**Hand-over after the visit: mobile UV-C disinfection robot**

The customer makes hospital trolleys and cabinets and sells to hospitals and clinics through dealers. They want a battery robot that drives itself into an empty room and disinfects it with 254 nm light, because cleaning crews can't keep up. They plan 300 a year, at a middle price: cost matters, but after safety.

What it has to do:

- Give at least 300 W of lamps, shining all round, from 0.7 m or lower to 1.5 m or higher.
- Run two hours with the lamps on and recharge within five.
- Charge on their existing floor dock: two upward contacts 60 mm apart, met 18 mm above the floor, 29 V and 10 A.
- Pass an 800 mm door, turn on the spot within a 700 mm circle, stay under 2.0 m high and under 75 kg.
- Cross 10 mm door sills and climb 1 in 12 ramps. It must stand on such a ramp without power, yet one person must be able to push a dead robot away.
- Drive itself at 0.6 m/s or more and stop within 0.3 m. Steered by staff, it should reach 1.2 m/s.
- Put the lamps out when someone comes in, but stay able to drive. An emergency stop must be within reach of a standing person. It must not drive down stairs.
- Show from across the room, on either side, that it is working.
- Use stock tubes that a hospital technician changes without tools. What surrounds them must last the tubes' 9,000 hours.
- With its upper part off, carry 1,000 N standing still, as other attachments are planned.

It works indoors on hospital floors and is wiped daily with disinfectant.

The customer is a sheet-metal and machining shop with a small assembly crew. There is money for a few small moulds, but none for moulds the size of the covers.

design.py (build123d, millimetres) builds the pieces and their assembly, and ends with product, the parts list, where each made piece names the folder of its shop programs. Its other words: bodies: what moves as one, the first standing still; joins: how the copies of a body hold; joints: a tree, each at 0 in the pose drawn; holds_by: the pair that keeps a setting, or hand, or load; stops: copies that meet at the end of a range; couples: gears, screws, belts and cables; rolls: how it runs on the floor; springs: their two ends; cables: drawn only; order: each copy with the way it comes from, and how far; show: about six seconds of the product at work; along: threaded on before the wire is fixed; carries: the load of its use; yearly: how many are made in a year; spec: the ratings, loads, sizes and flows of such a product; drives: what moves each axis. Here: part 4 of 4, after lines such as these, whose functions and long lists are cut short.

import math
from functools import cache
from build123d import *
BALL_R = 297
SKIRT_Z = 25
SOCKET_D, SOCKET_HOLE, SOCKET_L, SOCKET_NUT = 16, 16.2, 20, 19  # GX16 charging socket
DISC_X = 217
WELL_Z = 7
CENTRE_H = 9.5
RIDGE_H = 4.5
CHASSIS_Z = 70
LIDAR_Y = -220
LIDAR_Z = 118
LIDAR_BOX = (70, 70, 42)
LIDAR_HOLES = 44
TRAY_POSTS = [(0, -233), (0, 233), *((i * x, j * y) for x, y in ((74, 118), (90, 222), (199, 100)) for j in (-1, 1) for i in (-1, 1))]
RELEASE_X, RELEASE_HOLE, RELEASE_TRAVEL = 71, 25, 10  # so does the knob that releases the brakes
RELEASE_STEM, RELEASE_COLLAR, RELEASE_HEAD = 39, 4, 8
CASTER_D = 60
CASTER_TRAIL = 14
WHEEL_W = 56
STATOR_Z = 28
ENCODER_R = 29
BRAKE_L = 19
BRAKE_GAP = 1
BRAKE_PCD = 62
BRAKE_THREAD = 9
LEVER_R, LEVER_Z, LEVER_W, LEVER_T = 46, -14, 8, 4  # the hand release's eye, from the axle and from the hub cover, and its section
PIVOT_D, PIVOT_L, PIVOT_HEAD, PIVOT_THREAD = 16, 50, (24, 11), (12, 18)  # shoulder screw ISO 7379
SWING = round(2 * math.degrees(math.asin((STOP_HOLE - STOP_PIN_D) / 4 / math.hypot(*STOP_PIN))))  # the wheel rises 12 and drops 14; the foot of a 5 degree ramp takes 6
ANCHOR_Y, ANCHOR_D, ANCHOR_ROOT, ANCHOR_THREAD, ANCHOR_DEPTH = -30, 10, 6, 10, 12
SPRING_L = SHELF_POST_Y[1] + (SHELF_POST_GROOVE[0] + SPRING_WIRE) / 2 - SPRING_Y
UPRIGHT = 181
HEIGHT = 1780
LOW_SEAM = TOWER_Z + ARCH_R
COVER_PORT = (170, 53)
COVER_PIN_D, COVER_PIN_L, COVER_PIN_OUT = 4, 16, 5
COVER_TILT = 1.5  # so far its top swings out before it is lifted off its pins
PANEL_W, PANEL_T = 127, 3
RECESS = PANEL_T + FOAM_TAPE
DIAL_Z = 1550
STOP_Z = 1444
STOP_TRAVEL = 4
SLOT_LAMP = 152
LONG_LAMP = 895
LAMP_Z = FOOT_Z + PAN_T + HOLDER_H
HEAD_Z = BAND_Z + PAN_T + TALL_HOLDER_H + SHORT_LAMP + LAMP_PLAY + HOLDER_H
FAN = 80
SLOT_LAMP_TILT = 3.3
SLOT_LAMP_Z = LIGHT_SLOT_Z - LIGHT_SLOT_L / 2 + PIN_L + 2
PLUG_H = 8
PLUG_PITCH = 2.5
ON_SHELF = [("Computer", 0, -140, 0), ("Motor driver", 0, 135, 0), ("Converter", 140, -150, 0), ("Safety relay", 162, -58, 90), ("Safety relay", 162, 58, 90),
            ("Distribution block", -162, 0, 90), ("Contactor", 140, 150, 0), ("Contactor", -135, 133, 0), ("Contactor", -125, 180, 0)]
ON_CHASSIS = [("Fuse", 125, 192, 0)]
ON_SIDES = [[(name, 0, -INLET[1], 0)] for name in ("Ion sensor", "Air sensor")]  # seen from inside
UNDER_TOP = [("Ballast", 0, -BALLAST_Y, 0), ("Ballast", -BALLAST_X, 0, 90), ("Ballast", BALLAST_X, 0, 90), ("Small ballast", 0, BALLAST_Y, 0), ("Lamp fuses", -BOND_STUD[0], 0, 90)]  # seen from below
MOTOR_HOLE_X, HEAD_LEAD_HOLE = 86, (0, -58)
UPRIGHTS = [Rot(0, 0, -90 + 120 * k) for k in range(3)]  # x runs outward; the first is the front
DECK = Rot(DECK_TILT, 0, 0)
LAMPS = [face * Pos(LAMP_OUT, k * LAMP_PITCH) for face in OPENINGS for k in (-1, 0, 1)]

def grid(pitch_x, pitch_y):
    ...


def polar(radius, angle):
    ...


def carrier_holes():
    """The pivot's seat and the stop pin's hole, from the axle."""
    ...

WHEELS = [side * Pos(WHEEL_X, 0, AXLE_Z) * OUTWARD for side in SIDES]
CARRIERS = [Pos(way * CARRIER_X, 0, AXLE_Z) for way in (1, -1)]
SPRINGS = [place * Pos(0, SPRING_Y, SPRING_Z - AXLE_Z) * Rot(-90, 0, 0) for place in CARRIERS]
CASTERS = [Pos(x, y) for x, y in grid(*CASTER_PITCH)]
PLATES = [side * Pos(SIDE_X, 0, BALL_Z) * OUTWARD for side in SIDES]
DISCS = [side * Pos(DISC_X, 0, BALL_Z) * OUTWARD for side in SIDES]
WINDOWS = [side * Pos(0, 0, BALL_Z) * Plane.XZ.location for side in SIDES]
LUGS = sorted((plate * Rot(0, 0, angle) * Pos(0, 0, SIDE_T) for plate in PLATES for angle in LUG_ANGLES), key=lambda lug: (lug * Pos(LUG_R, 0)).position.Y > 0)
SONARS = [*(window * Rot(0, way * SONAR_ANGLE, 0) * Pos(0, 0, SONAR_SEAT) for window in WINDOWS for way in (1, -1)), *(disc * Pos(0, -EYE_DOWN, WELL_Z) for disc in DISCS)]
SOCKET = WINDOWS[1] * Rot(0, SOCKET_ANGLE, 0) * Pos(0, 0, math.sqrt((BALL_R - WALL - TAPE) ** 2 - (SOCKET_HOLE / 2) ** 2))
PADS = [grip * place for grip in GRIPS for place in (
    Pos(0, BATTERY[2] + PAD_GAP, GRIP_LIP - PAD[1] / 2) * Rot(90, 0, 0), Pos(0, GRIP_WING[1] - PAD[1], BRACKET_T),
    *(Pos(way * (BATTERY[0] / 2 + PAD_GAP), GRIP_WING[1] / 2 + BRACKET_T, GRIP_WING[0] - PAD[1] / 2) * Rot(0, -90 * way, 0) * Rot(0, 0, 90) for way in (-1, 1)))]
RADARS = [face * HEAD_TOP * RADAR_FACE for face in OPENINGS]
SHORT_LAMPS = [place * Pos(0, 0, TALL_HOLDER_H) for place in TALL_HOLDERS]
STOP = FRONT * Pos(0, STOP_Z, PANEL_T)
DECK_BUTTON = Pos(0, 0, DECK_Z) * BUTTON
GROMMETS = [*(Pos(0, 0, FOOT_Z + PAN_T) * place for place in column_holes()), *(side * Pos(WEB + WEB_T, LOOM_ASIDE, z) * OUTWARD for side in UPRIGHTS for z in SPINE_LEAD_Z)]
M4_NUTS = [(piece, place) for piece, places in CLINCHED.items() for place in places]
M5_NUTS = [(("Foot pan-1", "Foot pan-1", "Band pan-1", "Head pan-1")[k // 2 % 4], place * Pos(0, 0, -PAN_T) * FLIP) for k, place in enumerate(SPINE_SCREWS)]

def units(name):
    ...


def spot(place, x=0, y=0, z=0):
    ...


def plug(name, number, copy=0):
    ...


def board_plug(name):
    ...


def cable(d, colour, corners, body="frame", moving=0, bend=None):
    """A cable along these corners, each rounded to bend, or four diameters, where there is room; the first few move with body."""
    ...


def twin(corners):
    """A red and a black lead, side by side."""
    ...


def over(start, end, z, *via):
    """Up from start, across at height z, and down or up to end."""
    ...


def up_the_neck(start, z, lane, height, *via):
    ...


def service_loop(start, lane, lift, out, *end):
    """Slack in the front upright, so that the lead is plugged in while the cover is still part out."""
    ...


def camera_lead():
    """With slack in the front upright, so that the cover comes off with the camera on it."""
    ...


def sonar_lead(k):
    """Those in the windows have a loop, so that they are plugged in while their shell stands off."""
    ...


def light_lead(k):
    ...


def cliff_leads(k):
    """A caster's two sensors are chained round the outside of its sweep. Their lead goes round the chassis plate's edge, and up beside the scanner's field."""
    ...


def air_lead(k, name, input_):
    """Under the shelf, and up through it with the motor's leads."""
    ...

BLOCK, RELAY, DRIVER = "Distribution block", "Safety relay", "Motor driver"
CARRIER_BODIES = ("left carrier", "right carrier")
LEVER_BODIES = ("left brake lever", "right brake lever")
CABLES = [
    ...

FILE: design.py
    cable(3.5, "orange", over(plug("Converter", 1), board_plug("supply"), 308, (135, -60))),
    cable(3, "grey", over(plug("Computer", 2), board_plug("computer"), 302)),
    cable(3, "grey", over(plug("Computer", 5), plug(DRIVER, 2), 310)),
    cable(3.5, "grey", [(LIDAR_BOX[0] / 2 + PLUG_H, LIDAR_Y, LIDAR_Z + 20), *over((62, LIDAR_Y, LIDAR_Z + 20), plug("Computer", 6), 306)]),
    cable(4, "grey", service_loop(plug("Computer", 3), (12, -18), -3, 140, (140, -30, STOP_Z - 130), (140, -30, DIAL_Z - 40), (140, 0, DIAL_Z), (UPRIGHT - PANEL_T - 18, 0, DIAL_Z))),
    camera_lead(), air_lead(0, "Ion sensor", "ion sensor"), air_lead(1, "Air sensor", "air"),
    *twin([spot(DECK_BUTTON, z=-26), *over(spot(DECK_BUTTON, z=-42), board_plug("button") - (PLUG_PITCH / 2, 0, 0), 308)]),
    *(sonar_lead(k) for k in range(6)),
    *(lead for k in range(4) for lead in cliff_leads(k)),
    *(light_lead(k) for k in (0, 1)),
    *twin(up_the_neck(board_plug("fan"), 320, (-12, -20), 1600) + [(-3, HEAD_LEAD_HOLE[1], 1670), (-3, HEAD_LEAD_HOLE[1], HEAD_Z + 18), (-3, -FAN / 2, HEAD_Z + 18)]),
    *twin(up_the_neck(board_plug("ioniser"), 324, (-6, -14), 1600) + over((3, HEAD_LEAD_HOLE[1] + 2, 1670), plug("Ioniser", 0), 1760)),
    *twin(up_the_neck(plug("Computer", 0), 316, (-20, -14), 1600) + over((-2, HEAD_LEAD_HOLE[1] - 4, 1670), plug("Speaker", 0), 1756)),
]


# ================================================================ Product

UP, DOWN, FORWARD, BACK = [0, 0, 1], [0, 0, -1], [0, -1, 0], [0, 1, 0]
WHITE, DARK, BLACK, STEEL, LIT = "#e9e9ee paint", "#34343c paint", "black plastic", "zinc steel", "#eaf8ff plastic"  # shells, deck and slot covers get a pigmented fluoropolymer topcoat that cures cold
RIM_GREY, ARCH_GREY = "#686972 anodised aluminium", "#686972 plastic"  # the lamp bays have no paint, which UV-C would chalk
BRAKE_UNIT = "spring-applied brake 24 V 7 W, 3.2 N m, 71 x 19, with a monitored hand release"
RELEASE_UNIT = "twist-lock pull control with a folding ring and two Bowden cables"


def some(name, count, group=0):
    """The names of count copies; group picks the first, second, ... run of that many."""
    return [f"{name}-{group * count + k + 1}" for k in range(count)]


def one(name, k=0):
    return f"{name}-{k + 1}"


def axis(place, way=1, along="z"):
    return [round(way * v, 4) for v in getattr(Plane(place), along + "_dir")]


def put(copies, way=None, travel=40):
    copies = [copies] if isinstance(copies, str) else copies
    return {"put": copies, "from": way, "travel": travel} if way else {"put": copies}


def group(name, steps, way, travel):
    return [{"group": name, "steps": steps}, put("@" + name, way, travel)]


def made_of(name, material, finish, **more):
    return {name: {"folder": name.lower().replace(" ", "_"), "material": material, "finish": finish, **more}}


def thread(d, start, end, male=False, pitch=None):
    return {"male": male, "d": d, "pitch": pitch or {3: 0.5, 4: 0.7, 5: 0.8, 6: 1, 8: 1.25, 12: 1.75}[d], "from": list(start), "to": list(end)}


def bought(name, finish, grams, **more):
    return {"bought": name, "finish": finish, "grams": grams, **more}


def wheel_steps(k):
    out, inward = axis(WHEELS[k]), axis(WHEELS[k], -1)
    bearing = [[one("Bearing inner ring", 2 * k + i), one("Bearing outer ring", 2 * k + i)] for i in (0, 1)]
    arm = [put(one("Carrier", k)), *(put(bush, way) for bush, way in zip(some("Bush", 2, k), SIDE_WAYS)), put(one("Spring anchor", k), UP),
           *group(f"block {k + 1}", [put(one("Pivot block", k)), put(one("Stop pin", k), out), put(some("Block dowel", 2, k), UP)], inward, 40), put(one("Pivot screw", k), out, 80)]
    motor = [
        put(one("Axle", k)), put([one("Key", k), one("Lead bush", k)], DOWN, 20), put(one("Lead seal", k), inward),
        *group(f"stator {k + 1}", [put(one("Stator", k)), put(one("Encoder head", k), inward), put(some("Encoder screw", 2, k), inward)], out, 60), put(one("Wave washer", k), out),
        *group(f"cover {k + 1}", [put(one("Hub cover", k)), put(bearing[0], out), put(one("Encoder ring", k), out), put(one("Hub seal", k), out)], inward, 70),
        *group(f"hub {k + 1}", [put(one("Hub", k)), put(bearing[1], inward, 60), put(one("Magnet ring", k), inward, 60), put(one("Tyre", k), out, 60)], out, 70),
        put(some("Hub screw", 6, k), inward), put([one(name, k) for name in ("Brake", "Brake disc", "Brake lever")], inward, 60),
        *group(f"carrier {k + 1}", arm, UP, 150),
        put(one("Axle clamp", k), DOWN), put(some("Clamp screw", 4, k), DOWN), put(some("Brake screw", 2, k), inward, 50)]
    return [*group(f"wheel {k + 1}", motor, DOWN, 200), put(some("Block screw", 4, k), DOWN, 80),
            put(some("Shelf post", 2, k), UP), put(some("Rod screw", 2, k), DOWN, 80), put(one("Wheel spring", k), UP, 120)]


def grip_steps(k):
    return [put(one("Battery grip", k)), *(put(one("Battery pad", i), axis(PADS[i])) for i in range(4 * k, 4 * k + 4))]


def lamp_step(copy, place):
    return {"put": [copy], "turn": {"at": list(place.position), "axis": UP, "angle": 90}, "from": axis(place, 1, "x"), "travel": 110}


def slot_lamp_step(k):
    side = UPRIGHTS[k + 1]
    pivot = spot(side, SLOT_LAMP - 10, 0, SLOT_LAMP_Z + LONG_LAMP)
    down, out = polar(30, SLOT_LAMP_TILT)
    return {"put": [one("Slot lamp", k)], "turn": {"at": list(pivot), "axis": axis(side, -1, "y"), "angle": SLOT_LAMP_TILT}, "path": [list(spot(side, out, 0, -down)), list(spot(side, 110))]}


def short_lamp_steps(k):
    name, caps = f"short lamp {k + 1}", some("Sleeve cap", 2, k)
    return [{"group": name, "steps": [put(one("Short lamp", k)), put(caps[0], DOWN), put(one("Lamp sleeve", k), UP, 150), put(caps[1], UP)]}, lamp_step("@" + name, SHORT_LAMPS[k])]


def push_steps(name, places):
    """Of these numbered places, those that look the same way get their copies together."""
    ways = {k: tuple(axis(place)) for k, place in places}
    return [put([one(name, k) for k in ways if ways[k] == way], list(way), 4.5) for way in dict.fromkeys(ways.values())]


def clinched(piece):
    """The steps that lay a sheet piece down and press its nuts in."""
    nuts = (push_steps(name, [(k, place) for k, (host, place) in enumerate(every) if host == piece]) for name, every in (("Clinch nut", M4_NUTS), ("Spine nut", M5_NUTS)))
    return [put(piece), *(step for steps in nuts for step in steps)]


def side_steps(k):
    inward = axis(PLATES[k], -1)
    return group(f"side {k + 1}", [*clinched(one("Side plate", k)), put([*some("Disc standoff", 3, k), *some("LED standoff", 8, k)], inward),
                                   put(one(ON_SIDES[k][0][0]), inward), put(some("Side unit screw", 2, k), inward)], axis(PLATES[k]), 60)


def spine_steps(k):
    out = axis(UPRIGHTS[k], 1, "x")
    steps = [put(one("Spine", k), out, 80), put(some("Spine screw", 8, k), out, 70)]
    for i, way in ((2 * k - 2, UP), (2 * k - 1, DOWN)) if k else ():
        steps += group(f"slot holder {i + 1}", [put(one("Lamp shelf", i)), put(one("Slot lampholder", i), way), put(one("Holder screw", i), [-v for v in way])], out, 80)
        steps.append(put(some("Lamp shelf screw", 2, i), out, 70))
    return steps


def radar_steps(k):
    out = axis(RADARS[k])
    return group(f"radar {k + 1}", [put(one("Radar bracket", k)), put(one("Presence radar", k), out), put(some("Head unit screw", 2, k + 2), out)], UP, 80)


def cover_steps(k, *steps):
    """A cover is set on its pins, and its top is swung in under the ears of the upper rim arches."""
    name, side = f"cover of upright {k + 1}", UPRIGHTS[k]
    turn = {"at": list(spot(side, COVER_PORT[0], 0, LOW_SEAM)), "axis": axis(side, 1, "y"), "angle": COVER_TILT}
    up, out = polar(COVER_PIN_OUT + 2, COVER_TILT)
    return [{"group": name, "steps": [*steps, put(some("Cover pin", 2, k), DOWN)]}, {"put": ["@" + name], "turn": turn, "path": [list(spot(side, out, 0, up)), list(spot(side, 80))]}]


def shell_steps(k):
    name, out = SHELL_COPIES[k], axis(WINDOWS[k])
    inward = [-v for v in out]
    window = [put(WINDOW_COPIES[k]), *(put(one("Ultrasonic sensor", i), axis(SONARS[i])) for i in (2 * k, 2 * k + 1))]
    window += [put("Charging socket-1", axis(SOCKET)), put("Socket nut-1", axis(SOCKET, -1))] if k else []
    path = [[0, 320, 0]] if k else [list(spot(DECK, 0, -12, -2)), list(spot(DECK, 0, -310))]  # the front one rises under the deck as it closes, and lifts it to its place
    return [{"group": f"shell {k + 1}", "steps": [put(name), *group(f"window {k + 1}", window, inward, 330)]}, {"put": [f"@shell {k + 1}"], "path": path}]


def disc_steps(k):
    out = axis(DISCS[k])
    return [*group(f"disc {k + 1}", [put(one("Diffuser", k)), put(one("Disc", k), out), put([one("Ultrasonic sensor", 4 + k), one("Slot mask", k)], out)], out, 60),
            put(some("Disc screw", 3, k), out), put(one("Disc centre", k), out)]


SIDE_WAYS = [axis(place) for place in PLATES]
SHELL_COPIES, WINDOW_COPIES = ("Front shell-1", "Rear shell-1"), ("Front window-1", "Rear window-1")
COLUMN_STEPS = [  # the pans come with their holders wired; each loom's plug goes in at a corner and drops out of the column's open foot
    put("Reflector column-1"),
    *group("band", [*clinched("Band pan-1"), put(some("Lampholder", 9, 1), DOWN), put(some("Low holder screw", 9, 1), DOWN), put(some("Tall lampholder", 9), UP, 60), put(some("Tall holder screw", 9), UP, 70)], UP, 260),
    *push_steps("Grommet", list(enumerate(GROMMETS))[:18]),
    *group("head", [
        *clinched("Head pan-1"), put("Loom grommet-3", UP, 4.5), put(some("Head lampholder", 9), DOWN), put(some("Holder screw", 13)[4:], UP), put(some("Crown magnet", 3), UP),
        put(["Fan guard-1", "Ioniser-1", "Speaker-1"], UP), put("Fan-1", UP), put("Fan filter-1", UP), put([*some("Fan screw", 4), *some("Head unit screw", 4)], UP, 50)], UP, 130),
    put(some("Head screw", 3), UP)]
MAST_STEPS = [
    put("Neck-1"), put("Dowel-1", DOWN), put("Dowel-2", UP), put("Neck flange-1", UP),
    *group("foot", [*clinched("Foot pan-1"), put(some("Lampholder", 9), UP), put(some("Low holder screw", 9), UP)], UP, 60), put(some("Flange screw", 6), UP),
    *group("column", COLUMN_STEPS, UP, 200), put(some("Column screw", 3), DOWN),
    *(step for k in range(3) for step in spine_steps(k)), *push_steps("Grommet", list(enumerate(GROMMETS))[18:]),
    put(some("Rim arch", 3), DOWN, 150), put(some("Rim screw", 6), DOWN),
    put(some("Rim arch", 3, 1), UP, 150), put(some("Rim screw", 6, 1), UP), *(step for k in range(3) for step in radar_steps(k)), put(some("Radar bracket screw", 6), UP, 60),
    put("Bottom arch-1", DOWN, 250), put(some("Arch screw", 6), DOWN), put("Collar seal-1", DOWN, 130)]
COVER_STEPS = [  # on the standing mast, as they come off and go on again in service
    *cover_steps(0, put("Front cover-1"), *(put(one(name), FORWARD) for name in ("Panel tape", "Front panel", "Dial plate", "Dial ring", "Display")),
                 put(["Stop switch-1", "Stop head-1"], FORWARD, 60), put("Button nut-2", BACK, 60), put("Depth camera-1", BACK), put(some("Camera screw", 2), BACK, 60)),
    *cover_steps(1, put("Slot cover-1")), *cover_steps(2, put("Slot cover-2")),
    put(some("Cover screw", 6), UP), put(some("Crown stay", 3), UP, 70), put("Top arch-1", UP, 150)]
TOWER_STEPS = [  # on a stand of its own, where a straight driver has the top plate's underside free
    put("Top plate-1"), put(some("Frame post", 4), DOWN), put(some("Post screw", 4, 1), UP), put(some("Deck stay", 2), UP), put(some("Deck screw", 4), UP), put(some("Deck pad", 4), UP),
    *group("deck", [put("Deck-1"), put("Deck lip-1", axis(DECK, -1), 80), put("Deck button-1", axis(DECK_BUTTON)), put("Button nut-1", axis(DECK_BUTTON, -1))], UP, 120),
    *group("mast", MAST_STEPS, UP, 150), put(some("Neck screw", 6), DOWN),
    put([*some("Ballast", 3), "Small ballast-1", "Lamp fuses-1", "Bonding terminal-1"], DOWN, 60), put(some("Ballast screw", 2 * len(UNDER_TOP) + 1), DOWN, 60), *COVER_STEPS]

product = {
    "name": "Mobile UV-C disinfection robot",
    "yearly": 300,
    "pieces": {
        **made_of("Front shell", "ABS", WHITE),
        **made_of("Rear shell", "ABS", WHITE),
        **made_of("Shell lug", "ABS", "white plastic"),
        **made_of("Front window", "PC", BLACK),
        **made_of("Rear window", "PC", BLACK),
        **made_of("Deck", "ABS", DARK),
        **made_of("Deck lip", "ABS", BLACK),
        **made_of("Deck pad", "foam", "black rubber"),
        **made_of("Collar seal", "foam", "black rubber"),
        **made_of("Disc", "ABS", "#3c5fae paint"),
        **made_of("Diffuser", "PC", "#bfe6ff plastic"),
        **made_of("Disc centre", "ABS", "#25252b plastic"),
        **made_of("Slot mask", "foam", "black rubber"),
        **made_of("Bottom tray", "mild steel S235", "#2b2b31 paint"),
        **made_of("Charging contact", "brass C360", "nickel"),
        **made_of("Chassis plate", "mild steel S235", STEEL),
        **made_of("Frame post", "aluminium 6063-T6", "aluminium"),
        **made_of("Top plate", "aluminium 5052-H32", "aluminium"),
        **made_of("Deck stay", "steel DC01", STEEL),
        **made_of("Side plate", "steel DC01", STEEL),
        **made_of("Shelf", "aluminium 5052-H32", "aluminium"),
        **made_of("Battery grip", "steel DC01", STEEL),
        **made_of("Battery pad", "foam", "black rubber"),
        **made_of("Scanner stool", "steel DC01", STEEL),
        **made_of("Switch bracket", "steel DC01", STEEL),
        **made_of("Axle", "steel C45", "blackened steel"),
        **made_of("Hub", "aluminium 6061-T6", "aluminium"),
        **made_of("Hub cover", "aluminium 6061-T6", "aluminium"),
        **made_of("Carrier", "aluminium 6061-T6", "aluminium"),
        **made_of("Axle clamp", "structural steel S355", STEEL),
        **made_of("Pivot block", "aluminium 6061-T6", "aluminium"),
        **made_of("Shelf post", "free-cutting steel 11SMnPb30", STEEL),
        **made_of("Wheel spring", "spring steel", "steel"),
        **made_of("Neck", "aluminium 6061-T6", "aluminium"),
        **made_of("Neck flange", "aluminium 5052-H32", "aluminium"),
        **made_of("Foot pan", "aluminium 5052-H32", RIM_GREY),
        **made_of("Band pan", "aluminium 5052-H32", RIM_GREY),
        **made_of("Head pan", "aluminium 5052-H32", RIM_GREY),
        **made_of("Reflector column", "aluminium 6063-T6", "aluminium"),
        **made_of("Spine", "aluminium 6063-T6", RIM_GREY),
        **made_of("Slot cover", "aluminium 6063-T6", WHITE, inside="aluminium"),
        **made_of("Front cover", "aluminium 6063-T6", WHITE),
        **made_of("Panel tape", "foam", "black rubber"),  # acrylic foam tape
        **made_of("Front panel", "acrylic", "#29292c plastic"),
        **made_of("Dial plate", "acrylic", "#1c1c20 plastic"),
        **made_of("Dial ring", "acrylic", "white plastic"),
        **made_of("Rim arch", "PVDF", ARCH_GREY),
        **made_of("Top arch", "ABS", WHITE, inside="nickel"),
        **made_of("Bottom arch", "ABS", WHITE, inside="nickel"),
        **made_of("Crown stay", "steel DC01", STEEL),
        **made_of("Radar bracket", "steel DC01", STEEL),
        **made_of("Lamp shelf", "steel DC01", STEEL),
        **made_of("Control board", "FR4", "green plastic"),
        **made_of("LED board", "FR4", "white plastic"),
        "Stator": bought("frameless outer-rotor BLDC hub motor 24 V 150 W, 5 N m", "copper", 900, threads=[thread(3, (x, ENCODER_R, STATOR_Z + 2), (x, ENCODER_R, STATOR_Z + 6)) for x in (-10.5, 10.5)]),
        "Magnet ring": bought("frameless outer-rotor BLDC hub motor 24 V 150 W, 5 N m", "steel", 380),
        "Brake": bought(BRAKE_UNIT, "blackened steel", 380,
                        threads=[thread(4, (way * BRAKE_PCD / 2, 0, -BRAKE_GAP - BRAKE_L), (way * BRAKE_PCD / 2, 0, BRAKE_THREAD - BRAKE_GAP - BRAKE_L)) for way in (-1, 1)]),
        "Brake disc": bought(BRAKE_UNIT, "dark grey plastic", 20),
        "Brake lever": bought(BRAKE_UNIT, STEEL, 6),
        "Brake release": bought(RELEASE_UNIT, BLACK, 70),
        "Release knob": bought(RELEASE_UNIT, BLACK, 8),
        "Encoder head": bought("magnetic encoder read head 5 V, 4096 counts", BLACK, 6),
        "Encoder ring": bought("magnetic pole ring 64 x 44 x 3", "blackened steel", 25),
        "Bearing inner ring": {"bought": "BEARING 6003"},
        "Bearing outer ring": {"bought": "BEARING 6003"},
        "Wave washer": bought("wave spring washer 17.3 x 22 x 0.3, 1.8 free, 100 N at 1", "steel", 0.3),  # drawn flat, as high as it sits
        "Hub seal": {"bought": "ORING 120x2"},
        "Key": bought("parallel key DIN 6885 6 x 6 x 10", "steel", 2),
        "Tyre": bought("solid polyurethane tyre 170 x 45 with a bead", "black rubber", 370, material="TPU"),
        "Bush": bought("flanged PTFE-lined wrapped bush 16 x 18 x 12", "steel", 6),
        "Pivot screw": bought("shoulder screw ISO 7379 16 x 50, M12", "blackened steel", 125, threads=[thread(PIVOT_THREAD[0], (0, 0, -PIVOT_L), (0, 0, -PIVOT_L - PIVOT_THREAD[1]), True)]),
        "Spring anchor": bought("grooved post for extension springs, M6", STEEL, 20, threads=[thread(6, (0, 0, 0), (0, 0, -ANCHOR_THREAD), True)]),
        "Cover pin": bought("slotted roll pin ISO 8752 4 x 16", "steel", 1),
        "Rod screw": bought("flanged button head screw ISO 7380-2 M5 x 12", "blackened steel", 3, threads=[thread(5, (0, 0, 0), (0, 0, -12), True)]),
        "Caster plate": bought("low twin-wheel swivel caster 60, 50 kg", "blackened steel", 140),
        "Caster fork": bought("low twin-wheel swivel caster 60, 50 kg", BLACK, 70),
        "Caster wheel": bought("low twin-wheel swivel caster 60, 50 kg", "dark grey plastic", 60),
        "Battery": bought("LiFePO4 battery pack 24 V 45 Ah with protection board, thermistor, fused charging port, on-off input and CAN", "#27477a plastic", 10700),
        "Fuse": bought("fuse holder with bolt-down fuse 50 A", BLACK, 50),
        "Main switch": bought("push-on, push-off battery main switch 100 A", BLACK, 120),
        "Distribution block": bought("two-pole distribution block 100 A with branch fuses", "grey plastic", 180),
        "Lamp fuses": bought("two-pole fuse block 30 A with four fuses of 7.5 A", BLACK, 70),
        "Contactor": bought("DC contactor 50 A with mirror contact, coil 24 V with suppressor", BLACK, 130),
        "Safety relay": bought("two-channel safety relay 24 V with edge-started enable, feedback loop, two instant outputs and one delayed", "yellow plastic", 160),
        "Converter": bought("DC converter 24 V to 12 V 6 A", "aluminium", 110),
        "Motor driver": bought("two-channel servo driver 24 V, 15 A each, 30 A peak, two brake outputs, CAN", BLACK, 430),
        "Computer": bought("fanless computer 12 V 15 W with Wi-Fi and inertial sensor", "blackened steel", 650),
        "Speaker": bought("boxed speaker 8 ohm 3 W", BLACK, 50),
        "Laser scanner": bought("laser scanner 25 m, 12 V 3 W", BLACK, 220, threads=[thread(3, (x, y, 0), (x, y, 8)) for x, y in grid(LIDAR_HOLES, LIDAR_HOLES)]),
        "Ultrasonic sensor": bought("ultrasonic sensor 40 kHz 5 V with a side-entry socket", "#4a4a50 plastic", 12),
        "Cliff sensor": bought("infrared cliff sensor 5 V, chained", BLACK, 12),
        "Depth camera": bought("time-of-flight depth camera 940 nm, 110 degrees, USB, 5 V 3 W", BLACK, 70),
        "Air sensor": bought("seven-in-one air quality sensor 5 V, aspirated, with an inlet tube", "blue plastic", 45),
        "Ion sensor": bought("negative ion sensor 5 V, aspirated, with an inlet tube", "grey plastic", 60),
        "Ioniser": bought("negative ion generator 12 V 1 W with two current-limited emitters", BLACK, 25),
        "Presence radar": bought("safety presence radar 24 GHz 24 V, 140 x 110 degrees, two closed contacts, chained", BLACK, 12),
        "Fan": bought("fan 80 x 25, 12 V 2 W", BLACK, 80),
        "Ballast": bought("soft-start electronic ballast 24 V for four tubes of 30 W", "white paint", 340),
        "Small ballast": bought("soft-start electronic ballast 24 V for nine tubes of 4 W", "white paint", 260),
        "Long lamp": bought("UV-C tube lamp 254 nm 30 W, T8 26 x 895, G13", LIT, 130, material="glass"),
        "Slot lamp": bought("UV-C tube lamp 254 nm 30 W, T8 26 x 895, G13", LIT, 130, material="glass"),
        "Short lamp": bought("UV-C tube lamp 254 nm 4 W, T5 16 x 136, G5", LIT, 16, material="glass"),
        "Lamp sleeve": bought("frosted quartz tube 38 x 1, cut to 134", LIT, 34, material="glass"),
        "Sleeve cap": bought("silicone end ring for a T5 tube in a sleeve of 36 bore", "white rubber", 4.5, material="silicone"),
        "Lampholder": bought("UV-proof G13 lampholder with spring contact clips", "white plastic", 18),
        "Slot lampholder": bought("UV-proof push-in G13 lampholder with spring contact clips and a brass M4 insert", "white plastic", 18, threads=[thread(4, (0, 0, 0), (0, 0, 10))]),
        "Tall lampholder": bought("tall UV-proof G5 lampholder with spring contact clips", "white plastic", 32),
        "Head lampholder": bought("UV-proof G5 lampholder with spring contact clips and a brass M4 insert", "white plastic", 18, threads=[thread(4, (0, 0, 0), (0, 0, 10))]),
        "Display": bought("round touch display 80, 5 V 1 W", "#1c1c20 plastic", 60),
        "Stop switch": bought("emergency stop switch 22 mm, two closed contacts, twist release", BLACK, 35, threads=[thread(22, (0, 0, -RECESS - 1), (0, 0, -14), True, 1.5)]),
        "Stop head": bought("emergency stop switch 22 mm, two closed contacts, twist release", "#d8342f plastic", 12),
        "Deck button": bought("latching push switch 22 mm, lit with 5 V", "#dff0ea plastic", 25, threads=[thread(22, (0, 0, -1), (0, 0, -14), True, 1.5)]),
        "Button nut": bought("panel nut M22 x 1.5", BLACK, 3, threads=[thread(22, (0, 0, 0), (0, 0, 4), False, 1.5)]),
        "Charging socket": bought("two-pole panel socket GX16, 10 A", BLACK, 12, threads=[thread(SOCKET_D, (0, 0, -1), (0, 0, -10), True, 1)]),
        "Socket nut": bought("panel nut M16 x 1", "nickel", 2, threads=[thread(SOCKET_D, (0, 0, 0), (0, 0, 3), False, 1)]),
        "Ring terminal": bought("crimp ring terminal M6, 2.5 mm2", "copper", 1.5),
        "Bonding terminal": bought("crimp ring terminal M4, 2.5 mm2", "copper", 1),
        "Crown magnet": bought("pot magnet 13 x 4.5 with an M3 stud, 50 N", "nickel", 5, threads=[thread(3, (0, 0, 0), (0, 0, -6), True)]),
        "Contact washer": bought("insulating washer 6.4 x 18 x 1.6", BLACK, 0.5, material="PA6-GF30"),
        "Contact bush": bought("insulating flanged bush M6", BLACK, 1, material="PA6-GF30"),
        "Grommet": bought("cable grommet for a hole of 20, wall 2", "black rubber", 0.7, material="silicone"),
        "Loom grommet": bought("cable grommet for a hole of 20, wall 3", "black rubber", 0.8, material="silicone"),
        "Lead seal": bought("four-hole sealing insert for a bore of 9", "black rubber", 0.5, material="silicone"),
        "Lead bush": bought("cable bush 10 x 8", "black rubber", 0.3, material="silicone"),
        "Fan guard": bought("wire finger guard 80", "chrome", 15),
        "Fan filter": bought("filter guard 80 with a washable G3 mat", BLACK, 22),
        "Tray spacer": bought("hexagon spacer M4 x 45, male and female", "brass", 14, threads=[thread(4, (0, 0, 0), (0, 0, 6), True), thread(4, (0, 0, SKIRT_Z - CHASSIS_Z), (0, 0, SKIRT_Z - CHASSIS_Z + 10))]),
        **{name: {"bought": size} for size, names in {  # all screws into metal but those of the covers go in with medium thread locker
            "ISO4762 M3x6": ["Cliff sensor screw"], "ISO4762 M3x8": ["Encoder screw", "Scanner screw", "Low holder screw", "Tall holder screw"], "ISO4762 M3x35": ["Fan screw"], "ISO4762 M4x35": ["Brake screw"],
            "ISO4762 M5x16": ["Head screw"], "ISO4762 M5x25": ["Column screw"], "ISO4762 M6x20": ["Clamp screw"], "ISO4762 M6x40": ["Block screw"],
            "ISO4762 M8x20": ["Post screw", "Neck screw"], "ISO4762 M8x25": ["Flange screw"],
            "ISO7380 M4x8": ["Tie screw", "Shelf unit screw", "Lug screw", "Chassis unit screw", "Switch screw", "Ballast screw", "Deck screw"], "ISO7380 M4x10": ["Holder screw", "Disc screw", "Tray screw"],
            "ISO7380 M4x12": ["Hub screw", "Arch screw"], "ISO7380 M5x8": ["Grip screw", "Stool screw", "Bracket screw", "Foot screw", "Spine screw"], "ISO7380 M6x10": ["Caster screw"],
            "ISO7045 M3x6": ["LED board screw", "Board screw", "Head unit screw", "Side unit screw", "Radar bracket screw", "Camera screw"],
            "ISO7045 M3x8": ["Lamp shelf screw"], "TAPPING 4.2x16": ["Rim screw", "Cover screw"],
            "ISO4032 M6": ["Contact nut"], "ISO7040 M6": ["Lock nut"], "ISO2338 6x20": ["Dowel", "Block dowel"], "ISO2338 8x40": ["Stop pin"],
            "CLINCH M4": ["Clinch nut"], "CLINCH M5": ["Spine nut"],
            "STANDOFF M4x22": ["Disc standoff"], "STANDOFF M3x8": ["LED standoff"], "STANDOFF M3x10": ["Board standoff"]}.items() for name in names},
    },
    "bodies": {
        "frame": ["Chassis plate-1"],
        **{f"{side} carrier": [*(one(name, k) for name in ("Carrier", "Axle", "Key", "Lead bush", "Lead seal", "Wave washer", "Stator", "Encoder head", "Axle clamp", "Brake", "Spring anchor")), *some("Bush", 2, k),
                               *some("Clamp screw", 4, k), *some("Encoder screw", 2, k), *some("Brake screw", 2, k), *some("Bearing inner ring", 2, k)] for k, side in enumerate(("left", "right"))},
        **{f"{side} wheel": [*(one(name, k) for name in ("Hub", "Hub cover", "Hub seal", "Magnet ring", "Encoder ring", "Brake disc", "Tyre")), *some("Hub screw", 6, k), *some("Bearing outer ring", 2, k)]
           for k, side in enumerate(("left", "right"))},
        **{f"caster fork {k + 1}": [one("Caster fork", k)] for k in range(4)},
        **{f"caster wheel {k + 1}": [one("Caster wheel", k)] for k in range(4)},
        "stop head": ["Stop head-1"],
        "release knob": ["Release knob-1"],
        **{body: [one("Brake lever", k)] for k, body in enumerate(LEVER_BODIES)},
    },
    "joins": [
        *([one(a, k), one(b, k), how] for k in (0, 1) for a, b, how in (
            ("Stator", "Axle", "press"), ("Lead bush", "Axle", "press"), ("Lead seal", "Axle", "press"), ("Magnet ring", "Hub", "glue"), ("Encoder ring", "Hub cover", "glue"),
            ("Tyre", "Hub", "press"), ("Disc", "Diffuser", "glue"), ("Slot mask", "Diffuser", "glue"), ("Disc centre", "Diffuser", "snap"))),
        *([one("Bearing outer ring", k), one(("Hub cover", "Hub")[k % 2], k // 2), "press"] for k in range(4)),
        *([one("Bush", k), one("Carrier", k // 2), "press"] for k in range(4)),
        *([pin, one("Pivot block", k), "press"] for k in (0, 1) for pin in (one("Stop pin", k), *some("Block dowel", 2, k))),
        *([pin, cover, "press"] for k, cover in enumerate(("Front cover-1", *some("Slot cover", 2))) for pin in some("Cover pin", 2, k)),
        *([one("Battery pad", k), one("Battery grip", k // 4), "glue"] for k in range(8)),
        *([copy, "Neck-1", "press"] for copy in some("Dowel", 2)),
        *([one("Disc standoff", k), one("Side plate", k // 3), "press"] for k in range(6)),
        *([one("LED standoff", k), one("Side plate", k // 8), "press"] for k in range(16)),
        *([copy, "Shelf-1", "press"] for copy in some("Board standoff", 4)),
        *([one(name, k), host, "press"] for name, every in (("Clinch nut", M4_NUTS), ("Spine nut", M5_NUTS)) for k, (host, _) in enumerate(every)),
        *([one("Shell lug", k), SHELL_COPIES[k // 4], "glue"] for k in range(8)),
        *([window, shell, "glue"] for window, shell in zip(WINDOW_COPIES, SHELL_COPIES)),
        *([one("Ultrasonic sensor", k), WINDOW_COPIES[k // 2] if k < 4 else one("Diffuser", k - 4), "glue"] for k in range(6)),
        *([one("Deck pad", k), one("Deck stay", k // 2), "glue"] for k in range(4)),
        ["Deck lip-1", "Deck-1", "glue"], ["Collar seal-1", "Bottom arch-1", "glue"], *(["Deck-1", shell, "rests"] for shell in SHELL_COPIES),
        *([copy, "Top arch-1", "glue"] for copy in some("Crown stay", 3)),
        *([one("Crown stay", k), one("Crown magnet", k), "magnet"] for k in range(3)),
        *([copy, "Panel tape-1", "glue"] for copy in ("Front cover-1", "Front panel-1", "Dial plate-1", "Dial ring-1", "Display-1")),
        *([one("Long lamp", k), one("Lampholder", end), "snap"] for k in range(9) for end in (k, k + 9)),  # a quarter turn into spring contacts
        *([one("Slot lamp", k), one("Slot lampholder", 2 * k), "snap"] for k in range(2)),  # the upper pins slide in endwise
        *([one("Short lamp", k), end, "snap"] for k in range(9) for end in (one("Tall lampholder", k), one("Head lampholder", k))),
        *([one("Sleeve cap", k), one(name, k // 2), "press"] for k in range(18) for name in ("Short lamp", "Lamp sleeve")),
    ],

    "joints": [
        *({"name": f"{side} suspension", "type": "hinge", "on": "frame", "moves": f"{side} carrier", "at": list(spot(CARRIERS[k], 0, *carrier_holes()[0])), "axis": [1, 0, 0], "range": [-SWING, SWING]}
          for k, side in enumerate(("left", "right"))),
        *({"name": f"{side} wheel", "type": "hinge", "on": f"{side} carrier", "moves": f"{side} wheel", "at": list(spot(WHEELS[k], z=WHEEL_W / 2)), "axis": [1, 0, 0]} for k, side in enumerate(("left", "right"))),
        *({"name": f"caster swivel {k + 1}", "type": "hinge", "on": "frame", "moves": f"caster fork {k + 1}", "at": list(spot(place, z=CHASSIS_Z - 10)), "axis": UP} for k, place in enumerate(CASTERS)),
        *({"name": f"caster roll {k + 1}", "type": "hinge", "on": f"caster fork {k + 1}", "moves": f"caster wheel {k + 1}", "at": list(spot(place, 0, CASTER_TRAIL, CASTER_D / 2)), "axis": [1, 0, 0]}
          for k, place in enumerate(CASTERS)),
        {"name": "stop", "type": "slide", "on": "frame", "moves": "stop head", "at": list(STOP.position), "axis": [0, 1, 0], "range": [0, STOP_TRAVEL], "holds_by": ["Stop head-1", "Stop switch-1"]},
        {"name": "brake release", "type": "slide", "on": "frame", "moves": "release knob", "at": list(spot(units("Brake release")[0], z=-RELEASE_STEM)), "axis": BACK, "range": [0, RELEASE_TRAVEL],
         "holds_by": ["Release knob-1", "Brake release-1"]},
        *({"name": body, "type": "hinge", "on": CARRIER_BODIES[k], "moves": body, "at": list(spot(WHEELS[k], z=LEVER_Z)), "axis": [-1, 0, 0]} for k, body in enumerate(LEVER_BODIES)),
    ],
    "couples": [{"follows": body, "drive": "brake release", "ratio": math.degrees(1 / LEVER_R), "cable": True} for k, body in enumerate(LEVER_BODIES)],
    "stops": [
        *({"joint": f"{side} suspension", "at": at, "between": [one("Carrier", k), one("Stop pin", k)]} for k, side in enumerate(("left", "right")) for at in (-SWING, SWING)),
        *({"joint": "brake release", "at": at, "between": ["Release knob-1", "Brake release-1"]} for at in (0, RELEASE_TRAVEL)),
        *({"joint": "stop", "at": at, "between": ["Stop head-1", "Stop switch-1"]} for at in (0, STOP_TRAVEL)),
    ],
    "springs": [{"copy": one("Wheel spring", k), "from": [CARRIER_BODIES[k], list(place.position)], "to": ["frame", list(spot(place, z=SPRING_L))]} for k, place in enumerate(SPRINGS)],
    "drives": [{"joint": f"{side} wheel", "by": [one("Stator", k), one("Magnet ring", k)], "rated": 5, "peak": 14, "speed": 945, "brake": True} for k, side in enumerate(("left", "right"))],
    "rolls": {"along": FORWARD, "wheels": [["left wheel", "Tyre-1"], ["right wheel", "Tyre-2"], *([f"caster roll {k + 1}", one("Caster wheel", k)] for k in range(4))]},
    "cables": CABLES,
    "order": [
        put("Chassis plate-1"),
        *(put([one("Caster plate", k), one("Caster fork", k), one("Caster wheel", k)], DOWN) for k in range(4)), put(some("Caster screw", 16), DOWN, 80),
        put(some("Cliff sensor", 8), DOWN, 50), put(some("Cliff sensor screw", 16), DOWN, 50),
        *wheel_steps(0), *wheel_steps(1),
        *group("front grip", grip_steps(1), UP, 160), put(some("Grip screw", 2, 1), UP),
        *group("battery", [*grip_steps(0), put("Battery-1", FORWARD, 60)], BACK, 420), put(some("Grip screw", 2), UP),
        *group("scanner", [put("Scanner stool-1"), put("Laser scanner-1", UP), put(some("Scanner screw", 4), DOWN, 50)], UP, 150), put(some("Stool screw", 2), UP),
        put([one(name) for name, *_ in ON_CHASSIS], UP, 80), put(some("Chassis unit screw", 2 * len(ON_CHASSIS)), UP),
        *group("switch", [*clinched("Switch bracket-1"), put("Main switch-1", FORWARD, 70), put(["Brake release-1", "Release knob-1"], FORWARD, 70),
                          put(some("Switch screw", 4), FORWARD)], UP, 150), put(some("Bracket screw", 2), UP),
        *side_steps(0), *side_steps(1),
        put(some("Foot screw", 4), UP),
        *group("electronics", [
            *clinched("Shelf-1"), put(some("Loom grommet", 2), UP, 4.5), put(some("Board standoff", 4), DOWN), put("Control board-1", UP), put(some("Board screw", 4), UP),
            put([*(one(name) for name in ("Computer", DRIVER, "Converter", BLOCK)), *some(RELAY, 2), *some("Contactor", 3)], UP, 70), put(some("Shelf unit screw", 2 * len(ON_SHELF)), UP)], UP, 180),
        put(some("Rod screw", 4, 1), UP),
        *(step for k, lug in enumerate(LUGS) for step in (put(one("Shell lug", k), axis(lug)), put(one("Lug screw", k), axis(lug)))),
        *(step for k, out in enumerate(SIDE_WAYS) for step in (put(some("Tie screw", 2, k), out), put(one("LED board", k), out), put(some("LED board screw", 8, k), out))),
        *group("tower", TOWER_STEPS, UP, 320), put(some("Post screw", 4), DOWN),
        *shell_steps(0),
        put(some("Tray spacer", len(TRAY_POSTS)), DOWN, 80),
        *group("tray", [put("Bottom tray-1"), put(some("Contact bush", 2), DOWN), put(some("Charging contact", 2), DOWN),
                        *(put(some(name, 2), UP) for name in ("Contact washer", "Contact nut", "Ring terminal", "Lock nut"))], DOWN, 60), put(some("Tray screw", len(TRAY_POSTS)), DOWN),
        *shell_steps(1),  # the tray's and the socket's leads are plugged into the battery before this shell closes
        *disc_steps(0), *disc_steps(1),
        *(lamp_step(one("Long lamp", k), Pos(0, 0, LAMP_Z) * place) for k, place in enumerate(LAMPS)),
        *(step for k in range(9) for step in short_lamp_steps(k)),
        slot_lamp_step(0), slot_lamp_step(1),
    ],
    "show": [
        {"move": {"roll": 700}, "seconds": 2},
        {"light": True, "seconds": 1},
        {"move": {"left wheel": 360, "right wheel": -360, **{f"caster swivel {k + 1}": turn for k, turn in enumerate((-45, 135, 45, -135))}}, "seconds": 1.5},
        {"move": {"left suspension": SWING, "right suspension": SWING}, "seconds": 0.5},
        {"move": {"left suspension": 0, "right suspension": 0, "roll": 0, **{f"caster swivel {k + 1}": 0 for k in range(4)}}, "seconds": 1.5},
        {"move": {"stop": STOP_TRAVEL}, "light": False, "seconds": 0.5},
        {"move": {"brake release": RELEASE_TRAVEL}, "seconds": 0.5},
    ],
    "carries": [{"on": ["Top plate-1"], "newtons": 1000}],
    "spec": {"size": [2 * (DISC_X + WELL_Z + CENTRE_H + RIDGE_H), 2 * BALL_R, HEIGHT], "grams": 63000, "volts": 24, "watts": 470, "run_hours": 2, "sill_mm": 10},
}
